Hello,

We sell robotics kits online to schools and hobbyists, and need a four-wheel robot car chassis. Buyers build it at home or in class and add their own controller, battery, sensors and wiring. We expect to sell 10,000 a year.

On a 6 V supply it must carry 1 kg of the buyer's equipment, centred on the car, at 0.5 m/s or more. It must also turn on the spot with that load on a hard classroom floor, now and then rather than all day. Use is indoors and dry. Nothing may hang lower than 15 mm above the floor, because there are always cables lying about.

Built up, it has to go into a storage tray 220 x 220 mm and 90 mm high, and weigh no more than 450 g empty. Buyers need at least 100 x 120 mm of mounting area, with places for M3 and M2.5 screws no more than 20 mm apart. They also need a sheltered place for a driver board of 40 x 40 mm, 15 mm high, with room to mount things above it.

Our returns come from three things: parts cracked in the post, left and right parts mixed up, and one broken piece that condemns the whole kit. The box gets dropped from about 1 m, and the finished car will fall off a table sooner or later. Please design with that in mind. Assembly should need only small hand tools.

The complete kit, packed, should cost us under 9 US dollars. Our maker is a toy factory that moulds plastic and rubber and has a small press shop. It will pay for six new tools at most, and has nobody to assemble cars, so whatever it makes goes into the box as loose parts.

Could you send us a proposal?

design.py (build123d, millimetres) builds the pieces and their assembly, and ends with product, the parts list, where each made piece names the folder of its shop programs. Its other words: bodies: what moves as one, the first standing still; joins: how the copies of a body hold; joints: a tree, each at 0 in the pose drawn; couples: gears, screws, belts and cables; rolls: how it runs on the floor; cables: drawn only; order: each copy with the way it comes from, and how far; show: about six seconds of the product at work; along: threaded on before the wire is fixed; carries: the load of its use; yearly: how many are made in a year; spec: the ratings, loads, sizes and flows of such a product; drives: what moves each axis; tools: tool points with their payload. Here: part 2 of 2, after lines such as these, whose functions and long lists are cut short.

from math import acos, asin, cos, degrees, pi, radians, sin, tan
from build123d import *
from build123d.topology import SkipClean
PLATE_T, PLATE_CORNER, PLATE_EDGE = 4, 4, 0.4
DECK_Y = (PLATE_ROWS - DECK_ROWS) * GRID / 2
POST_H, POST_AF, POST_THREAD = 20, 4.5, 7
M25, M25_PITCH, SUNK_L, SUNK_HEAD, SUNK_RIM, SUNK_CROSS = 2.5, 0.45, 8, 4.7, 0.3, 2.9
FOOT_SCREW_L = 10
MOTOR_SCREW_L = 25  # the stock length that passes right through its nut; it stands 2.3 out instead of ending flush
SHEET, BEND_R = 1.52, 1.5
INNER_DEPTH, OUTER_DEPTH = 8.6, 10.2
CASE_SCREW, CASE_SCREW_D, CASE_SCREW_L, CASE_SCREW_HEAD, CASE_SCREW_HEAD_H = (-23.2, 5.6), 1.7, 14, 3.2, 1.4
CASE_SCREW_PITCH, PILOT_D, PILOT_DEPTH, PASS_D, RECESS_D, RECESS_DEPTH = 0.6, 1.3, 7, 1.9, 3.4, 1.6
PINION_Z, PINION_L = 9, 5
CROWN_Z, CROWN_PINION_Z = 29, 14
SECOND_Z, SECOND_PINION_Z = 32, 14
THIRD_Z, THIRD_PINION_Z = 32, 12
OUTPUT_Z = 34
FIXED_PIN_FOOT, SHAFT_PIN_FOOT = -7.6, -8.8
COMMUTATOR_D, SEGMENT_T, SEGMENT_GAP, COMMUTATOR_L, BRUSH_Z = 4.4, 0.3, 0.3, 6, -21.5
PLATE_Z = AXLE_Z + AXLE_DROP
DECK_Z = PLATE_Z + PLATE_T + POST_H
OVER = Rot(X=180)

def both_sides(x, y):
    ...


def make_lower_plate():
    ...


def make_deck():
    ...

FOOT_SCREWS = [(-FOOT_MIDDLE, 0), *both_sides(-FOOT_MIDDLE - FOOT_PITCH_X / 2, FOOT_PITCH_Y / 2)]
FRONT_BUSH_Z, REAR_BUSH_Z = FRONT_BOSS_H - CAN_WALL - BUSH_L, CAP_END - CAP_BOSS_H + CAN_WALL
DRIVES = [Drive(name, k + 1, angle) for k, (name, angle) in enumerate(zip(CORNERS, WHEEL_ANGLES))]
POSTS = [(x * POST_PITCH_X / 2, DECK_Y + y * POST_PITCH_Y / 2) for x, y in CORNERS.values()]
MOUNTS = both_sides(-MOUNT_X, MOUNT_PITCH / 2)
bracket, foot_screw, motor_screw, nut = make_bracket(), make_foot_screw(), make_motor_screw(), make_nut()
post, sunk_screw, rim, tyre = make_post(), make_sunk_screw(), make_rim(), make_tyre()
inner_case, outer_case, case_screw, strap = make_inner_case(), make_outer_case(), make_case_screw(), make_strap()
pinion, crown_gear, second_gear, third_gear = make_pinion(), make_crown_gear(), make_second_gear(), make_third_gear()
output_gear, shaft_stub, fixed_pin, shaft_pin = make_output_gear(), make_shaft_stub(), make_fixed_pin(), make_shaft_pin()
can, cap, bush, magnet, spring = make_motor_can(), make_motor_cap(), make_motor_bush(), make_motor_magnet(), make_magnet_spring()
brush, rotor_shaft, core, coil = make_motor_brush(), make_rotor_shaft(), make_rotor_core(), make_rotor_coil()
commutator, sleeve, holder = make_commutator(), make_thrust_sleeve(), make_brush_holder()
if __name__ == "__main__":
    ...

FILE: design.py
    assembly = Compound(children=[
        Pos(0, 0, PLATE_Z + PLATE_T / 2) * make_lower_plate(),  # Lower plate-1
        Pos(0, DECK_Y, DECK_Z + PLATE_T / 2) * make_deck(),  # Deck-1
        *[Pos(x, y, PLATE_Z + PLATE_T) * Rot(Z=30) * post for x, y in POSTS],  # Post
        *[Pos(x, y, PLATE_Z) * OVER * sunk_screw for x, y in POSTS],  # Countersunk screw
        *[Pos(x, y, DECK_Z + PLATE_T) * Rot(Z=30) * sunk_screw for x, y in POSTS],  # Countersunk screw
        *[d.bracket * bracket for d in DRIVES],  # Bracket
        *[d.bracket * Pos(x, y, PLATE_T) * foot_screw for d in DRIVES for x, y in FOOT_SCREWS],  # Foot screw
        *[d.bracket * Pos(x, y, -SHEET) * OVER * Rot(Z=30) * nut for d in DRIVES for x, y in FOOT_SCREWS],  # Foot nut
        *[d.case * Pos(x, y, OUTER_DEPTH) * motor_screw for d in DRIVES for x, y in MOUNTS],  # Motor screw
        *[d.case * Pos(x, y, -INNER_DEPTH - SHEET) * OVER * nut for d in DRIVES for x, y in MOUNTS],  # Motor nut
        *[d.case * OVER * inner_case for d in DRIVES],  # Inner case
        *[d.case * outer_case for d in DRIVES],  # Outer case
        *[d.case * Pos(x, y, OUTER_DEPTH - RECESS_DEPTH) * case_screw for d in DRIVES for x, y in both_sides(*CASE_SCREW)],  # Case screw
        *[d.case * strap for d in DRIVES],  # Strap
        *[d.pin * Pos(Z=FIXED_PIN_FOOT) * fixed_pin for d in DRIVES],  # Fixed pin
        *[d.shaft * Pos(Z=SHAFT_PIN_FOOT) * shaft_pin for d in DRIVES],  # Shaft pin
        *[d.rotor * pinion for d in DRIVES],  # Pinion
        *[d.crown * crown_gear for d in DRIVES],  # Crown gear
        *[d.second * second_gear for d in DRIVES],  # Second gear
        *[d.third * third_gear for d in DRIVES],  # Third gear
        *[d.shaft * output_gear for d in DRIVES],  # Output gear
        *[d.shaft * shaft_stub for d in DRIVES],  # Shaft stub
        *[d.motor * can for d in DRIVES],  # Motor can
        *[d.motor * cap for d in DRIVES],  # Motor cap
        *[d.motor * Pos(Z=z) * bush for d in DRIVES for z in (FRONT_BUSH_Z, REAR_BUSH_Z)],  # Motor bush
        *[d.motor * Rot(Z=turn) * magnet for d in DRIVES for turn in (0, 180)],  # Motor magnet
        *[d.motor * spring for d in DRIVES],  # Magnet spring
        *[d.motor * Pos(Z=BRUSH_Z) * Rot(Y=turn) * Pos(Z=-BRUSH_Z) * brush for d in DRIVES for turn in (0, 180)],  # Motor brush
        *[d.motor * holder for d in DRIVES],  # Brush holder
        *[d.rotor * rotor_shaft for d in DRIVES],  # Rotor shaft
        *[d.rotor * core for d in DRIVES],  # Rotor core
        *[d.rotor * Rot(Z=turn) * coil for d in DRIVES for turn in (0, 120, 240)],  # Rotor coil
        *[d.rotor * commutator for d in DRIVES],  # Commutator
        *[d.rotor * sleeve for d in DRIVES],  # Thrust sleeve
        *[d.wheel * rim for d in DRIVES],  # Rim
        *[d.wheel * tyre for d in DRIVES],  # Tyre
    ])


def rotor_parts(d):
    return [*d.one("Rotor shaft", "Rotor core", "Commutator", "Thrust sleeve"), *d.each("Rotor coil", 3)]


def stator_parts(d):
    return [*d.one("Motor can", "Motor cap", "Magnet spring", "Brush holder"), *d.each("Motor bush", 2), *d.each("Motor magnet", 2), *d.each("Motor brush", 2)]


def gearmotor_parts(d):
    return [*d.one("Inner case", "Outer case", "Strap", "Fixed pin", "Shaft pin", "Shaft stub", "Pinion", "Crown gear", "Second gear", "Third gear", "Output gear"),
            *d.each("Case screw", 2), *stator_parts(d), *rotor_parts(d)]


def bodies(d):
    return {f"{d.name} wheel": d.one("Rim", "Tyre", "Output gear", "Shaft pin", "Shaft stub"),
            f"{d.name} third gear": d.one("Third gear"),
            f"{d.name} second gear": d.one("Second gear"),
            f"{d.name} crown gear": d.one("Crown gear"),
            f"{d.name} rotor": rotor_parts(d) + d.one("Pinion")}


def joints(d):
    across, along = [1, 0, 0], [0, d.side * d.end, 0]
    axes = [("wheel", d.case, across), ("third gear", d.pin, across), ("second gear", d.case, across), ("crown gear", d.pin, across), ("rotor", d.motor, along)]
    return [{"name": f"{d.name} {part}", "type": "hinge", "on": "frame", "moves": f"{d.name} {part}", "at": list(place.position), "axis": axis}
            for part, place, axis in axes]


def couples(d):
    meshes = [("third gear", "wheel", OUTPUT_Z / THIRD_PINION_Z, "Third gear", "Output gear"),
              ("second gear", "third gear", THIRD_Z / SECOND_PINION_Z, "Second gear", "Third gear"),
              ("crown gear", "second gear", SECOND_Z / CROWN_PINION_Z, "Crown gear", "Second gear"),
              ("rotor", "crown gear", CROWN_Z / PINION_Z, "Pinion", "Crown gear")]
    return [{"follows": f"{d.name} {fast}", "drive": f"{d.name} {slow}", "ratio": -ratio, "between": d.one(*pair)} for fast, slow, ratio, *pair in meshes]


def joins(d):
    pairs = [("Rim", "Output gear"),
             ("Tyre", "Rim")]  # it holds by its own stretch between the rim's lips
    return [[*d.one(a, b), "press"] for a, b in pairs]


def put(copies, way, travel):
    return {"put": copies, "from": way, "travel": travel}


def drive_steps(d):
    """One gearmotor with its bracket, built aside and screwed under the plate."""
    out, inward = [d.side, 0, 0], [-d.side, 0, 0]
    unit = [{"put": gearmotor_parts(d)},
            put(d.each("Motor screw", 2), out, 30),
            put(d.one("Bracket"), inward, 12),
            put(d.each("Motor nut", 2), inward, 7)]
    return [{"group": f"{d.name} drive", "steps": unit},
            put([f"@{d.name} drive"], [0, 0, -1], 20),
            put(d.each("Foot screw", 3), [0, 0, 1], 15),
            put(d.each("Foot nut", 3), [0, 0, -1], 10)]


def wheel_steps(d):
    """The tyre is worked over the rim's lip one side at a time, not pushed on straight"""
    out = [d.side, 0, 0]
    return [{"group": f"{d.name} wheel", "steps": [{"put": d.one("Rim")}, put(d.one("Tyre"), out, 30)]}, put([f"@{d.name} wheel"], out, 15)]


def numbered(piece, first, last):
    return [f"{piece}-{k}" for k in range(first, last + 1)]


def made(name, material, finish, **more):
    return {name: {"folder": name.lower().replace(" ", "_"), "material": material, "finish": finish, **more}}


def in_gearmotor(name, material, finish, grams, **more):
    return {name: {"bought": "TT gear motor 1:48, 6-9 V, 160 mA, 190 rpm at 6 V, shaft on both sides, 200 mm leads soldered on", "material": material, "finish": finish, "grams": grams, **more}}


def thread(male, z0, z1, d=M25, pitch=M25_PITCH):
    return {"male": male, "d": d, "pitch": pitch, "from": [0, 0, z0], "to": [0, 0, z1]}


BLACK, YELLOW, WHITE, CREAM = "#2b2b2e plastic", "#ffd92a plastic", "#f6f3ee plastic", "#efe2cc plastic"

product = {
    "name": "Four-wheel robot chassis kit",
    "yearly": 10000,
    "pieces": {
        **made("Lower plate", "ABS", BLACK),
        **made("Deck", "ABS", BLACK),
        **made("Bracket", "steel DC01", "black paint"),
        **made("Rim", "ABS", "#ffc20e plastic"),
        **made("Tyre", "rubber NR", "black rubber"),
        # The gearmotor weighs about 30 g in all.
        **in_gearmotor("Inner case", "ABS", YELLOW, 3.1),
        **in_gearmotor("Outer case", "ABS", YELLOW, 3.3),
        **in_gearmotor("Case screw", "steel", "zinc steel", 0.3, threads=[thread(True, 0, -CASE_SCREW_L, CASE_SCREW_D, -CASE_SCREW_PITCH)]),
        **in_gearmotor("Pinion", "acetal (POM)", WHITE, 0.1),
        **in_gearmotor("Crown gear", "PA6", CREAM, 0.55),
        **in_gearmotor("Second gear", "acetal (POM)", WHITE, 0.75),
        **in_gearmotor("Third gear", "PA6", CREAM, 0.5),
        **in_gearmotor("Output gear", "acetal (POM)", WHITE, 1.2),
        **in_gearmotor("Shaft stub", "acetal (POM)", WHITE, 0.45),
        **in_gearmotor("Shaft pin", "steel C45", "steel", 0.5),
        **in_gearmotor("Fixed pin", "steel C45", "steel", 0.45),
        **in_gearmotor("Strap", "TPU", "clear", 0.7),
        **in_gearmotor("Motor can", "steel DC01", "zinc steel", 4.9),
        **in_gearmotor("Motor cap", "PA6", "black plastic", 0.9),
        **in_gearmotor("Motor bush", "sintered bronze", "bronze", 0.15),
        **in_gearmotor("Motor magnet", "ferrite", "dark grey paint", 1.9),
        **in_gearmotor("Magnet spring", "spring steel", "steel", 0.15),
        **in_gearmotor("Motor brush", "phosphor bronze", "copper", 0.07, flexible=True),
        **in_gearmotor("Brush holder", "PA6", CREAM, 0.05),
        **in_gearmotor("Rotor shaft", "steel C45", "steel", 0.9),
        **in_gearmotor("Rotor core", "electrical steel M400-50A", "steel", 3.8),
        **in_gearmotor("Rotor coil", "copper", "copper", 0.6),
        **in_gearmotor("Commutator", "copper", "copper", 0.3),
        **in_gearmotor("Thrust sleeve", "acetal (POM)", WHITE, 0.05),
        "Motor screw": {"bought": f"ISO4762 M3x{MOTOR_SCREW_L}", "finish": "blackened steel"},
        "Foot screw": {"bought": f"ISO4762 M3x{FOOT_SCREW_L}", "finish": "blackened steel"},
        "Foot nut": {"bought": "ISO4032 M3", "finish": "blackened steel"},
        "Motor nut": {"bought": "ISO4032 M3", "finish": "blackened steel"},
        "Countersunk screw": {"bought": "countersunk screw M2.5 x 8, cross recess, ISO 7046", "material": "steel", "finish": "blackened steel", "grams": 0.35,
                              "threads": [thread(True, -(SUNK_HEAD - M25) / 2, SUNK_RIM - SUNK_L)]},
        "Post": {"bought": "hexagon standoff M2.5 x 20, female-female, 4.5 across flats, brass", "material": "brass", "finish": "brass", "grams": 2.4,
                 "threads": [thread(False, 0, POST_THREAD), thread(False, POST_H, POST_H - POST_THREAD)]},
    },
    "bodies": {"frame": ["Lower plate-1"], **{name: copies for d in DRIVES for name, copies in bodies(d).items()}},
    # The nuts and the posts' screws take a drop of a threadlocker that is safe for ABS; they stand as plain threads
    "joins": [join for d in DRIVES for join in joins(d)],
    "joints": [joint for d in DRIVES for joint in joints(d)],
    "couples": [couple for d in DRIVES for couple in couples(d)],
    # Each wheel at 6 V: 190 rpm and 0.16 A without load, 0.078 N m and 1 A at stall; for long it gives a quarter of that torque, at 140 rpm and 0.38 A.
    # Rolling with the full payload takes 0.01 N m. Spinning on the spot, at friction 0.8, takes 0.018 empty and 0.064 with the full payload:
    # that is short-time duty, one turn in 7 s and then a minute's rest. From friction 1 (carpet, rubber mats) the loaded chassis steers only in wide arcs.
    "drives": [{"joint": f"{d.name} wheel", "by": d.one("Motor can", "Rotor core"), "rated": 0.02, "peak": 0.078, "speed": 190 * 6} for d in DRIVES],
    "rolls": {"along": [0, -1, 0], "wheels": [[f"{d.name} wheel", *d.one("Tyre")] for d in DRIVES]},
    "tools": [{"on": "Lower plate-1", "at": [0, 0, PLATE_Z + PLATE_T], "payload_kg": 1}],
    "carries": [{"on": ["Lower plate-1"], "newtons": 10}],
    # The kit is sold without battery, driver or switch: its electrics end at the free ends of each motor's two leads, which are flexible and not drawn.
    # Rail: the buyer's 6 to 9 V, 0.64 A running and about 4 A with all four stalled at 6 V; the two motors of a side share one driver channel.
    # Each channel is to be limited to 2 A, so that neither 9 V nor a sudden reversal loads the gears and windings beyond the stall at 6 V.
    "cables": [],
    "order": [{"put": ["Lower plate-1"]},
              *[step for d in DRIVES for step in drive_steps(d)],
              put(numbered("Post", 1, 4), [0, 0, 1], 10),
              put(numbered("Countersunk screw", 1, 4), [0, 0, -1], 12),
              put(["Deck-1"], [0, 0, 1], 10),
              put(numbered("Countersunk screw", 5, 8), [0, 0, 1], 12),
              *[step for d in DRIVES for step in wheel_steps(d)]],
    "show": [{"move": {"roll": 220}, "seconds": 2},
             {"move": {"roll": -120}, "seconds": 2.5},
             {"move": {"roll": 0}, "seconds": 1.5}],
    "spec": {"size": [186, 192, 78], "grams": 390, "volts": 6, "loads": [{"joint": f"{d.name} wheel", "newton_metres": 0.078} for d in DRIVES]},
}
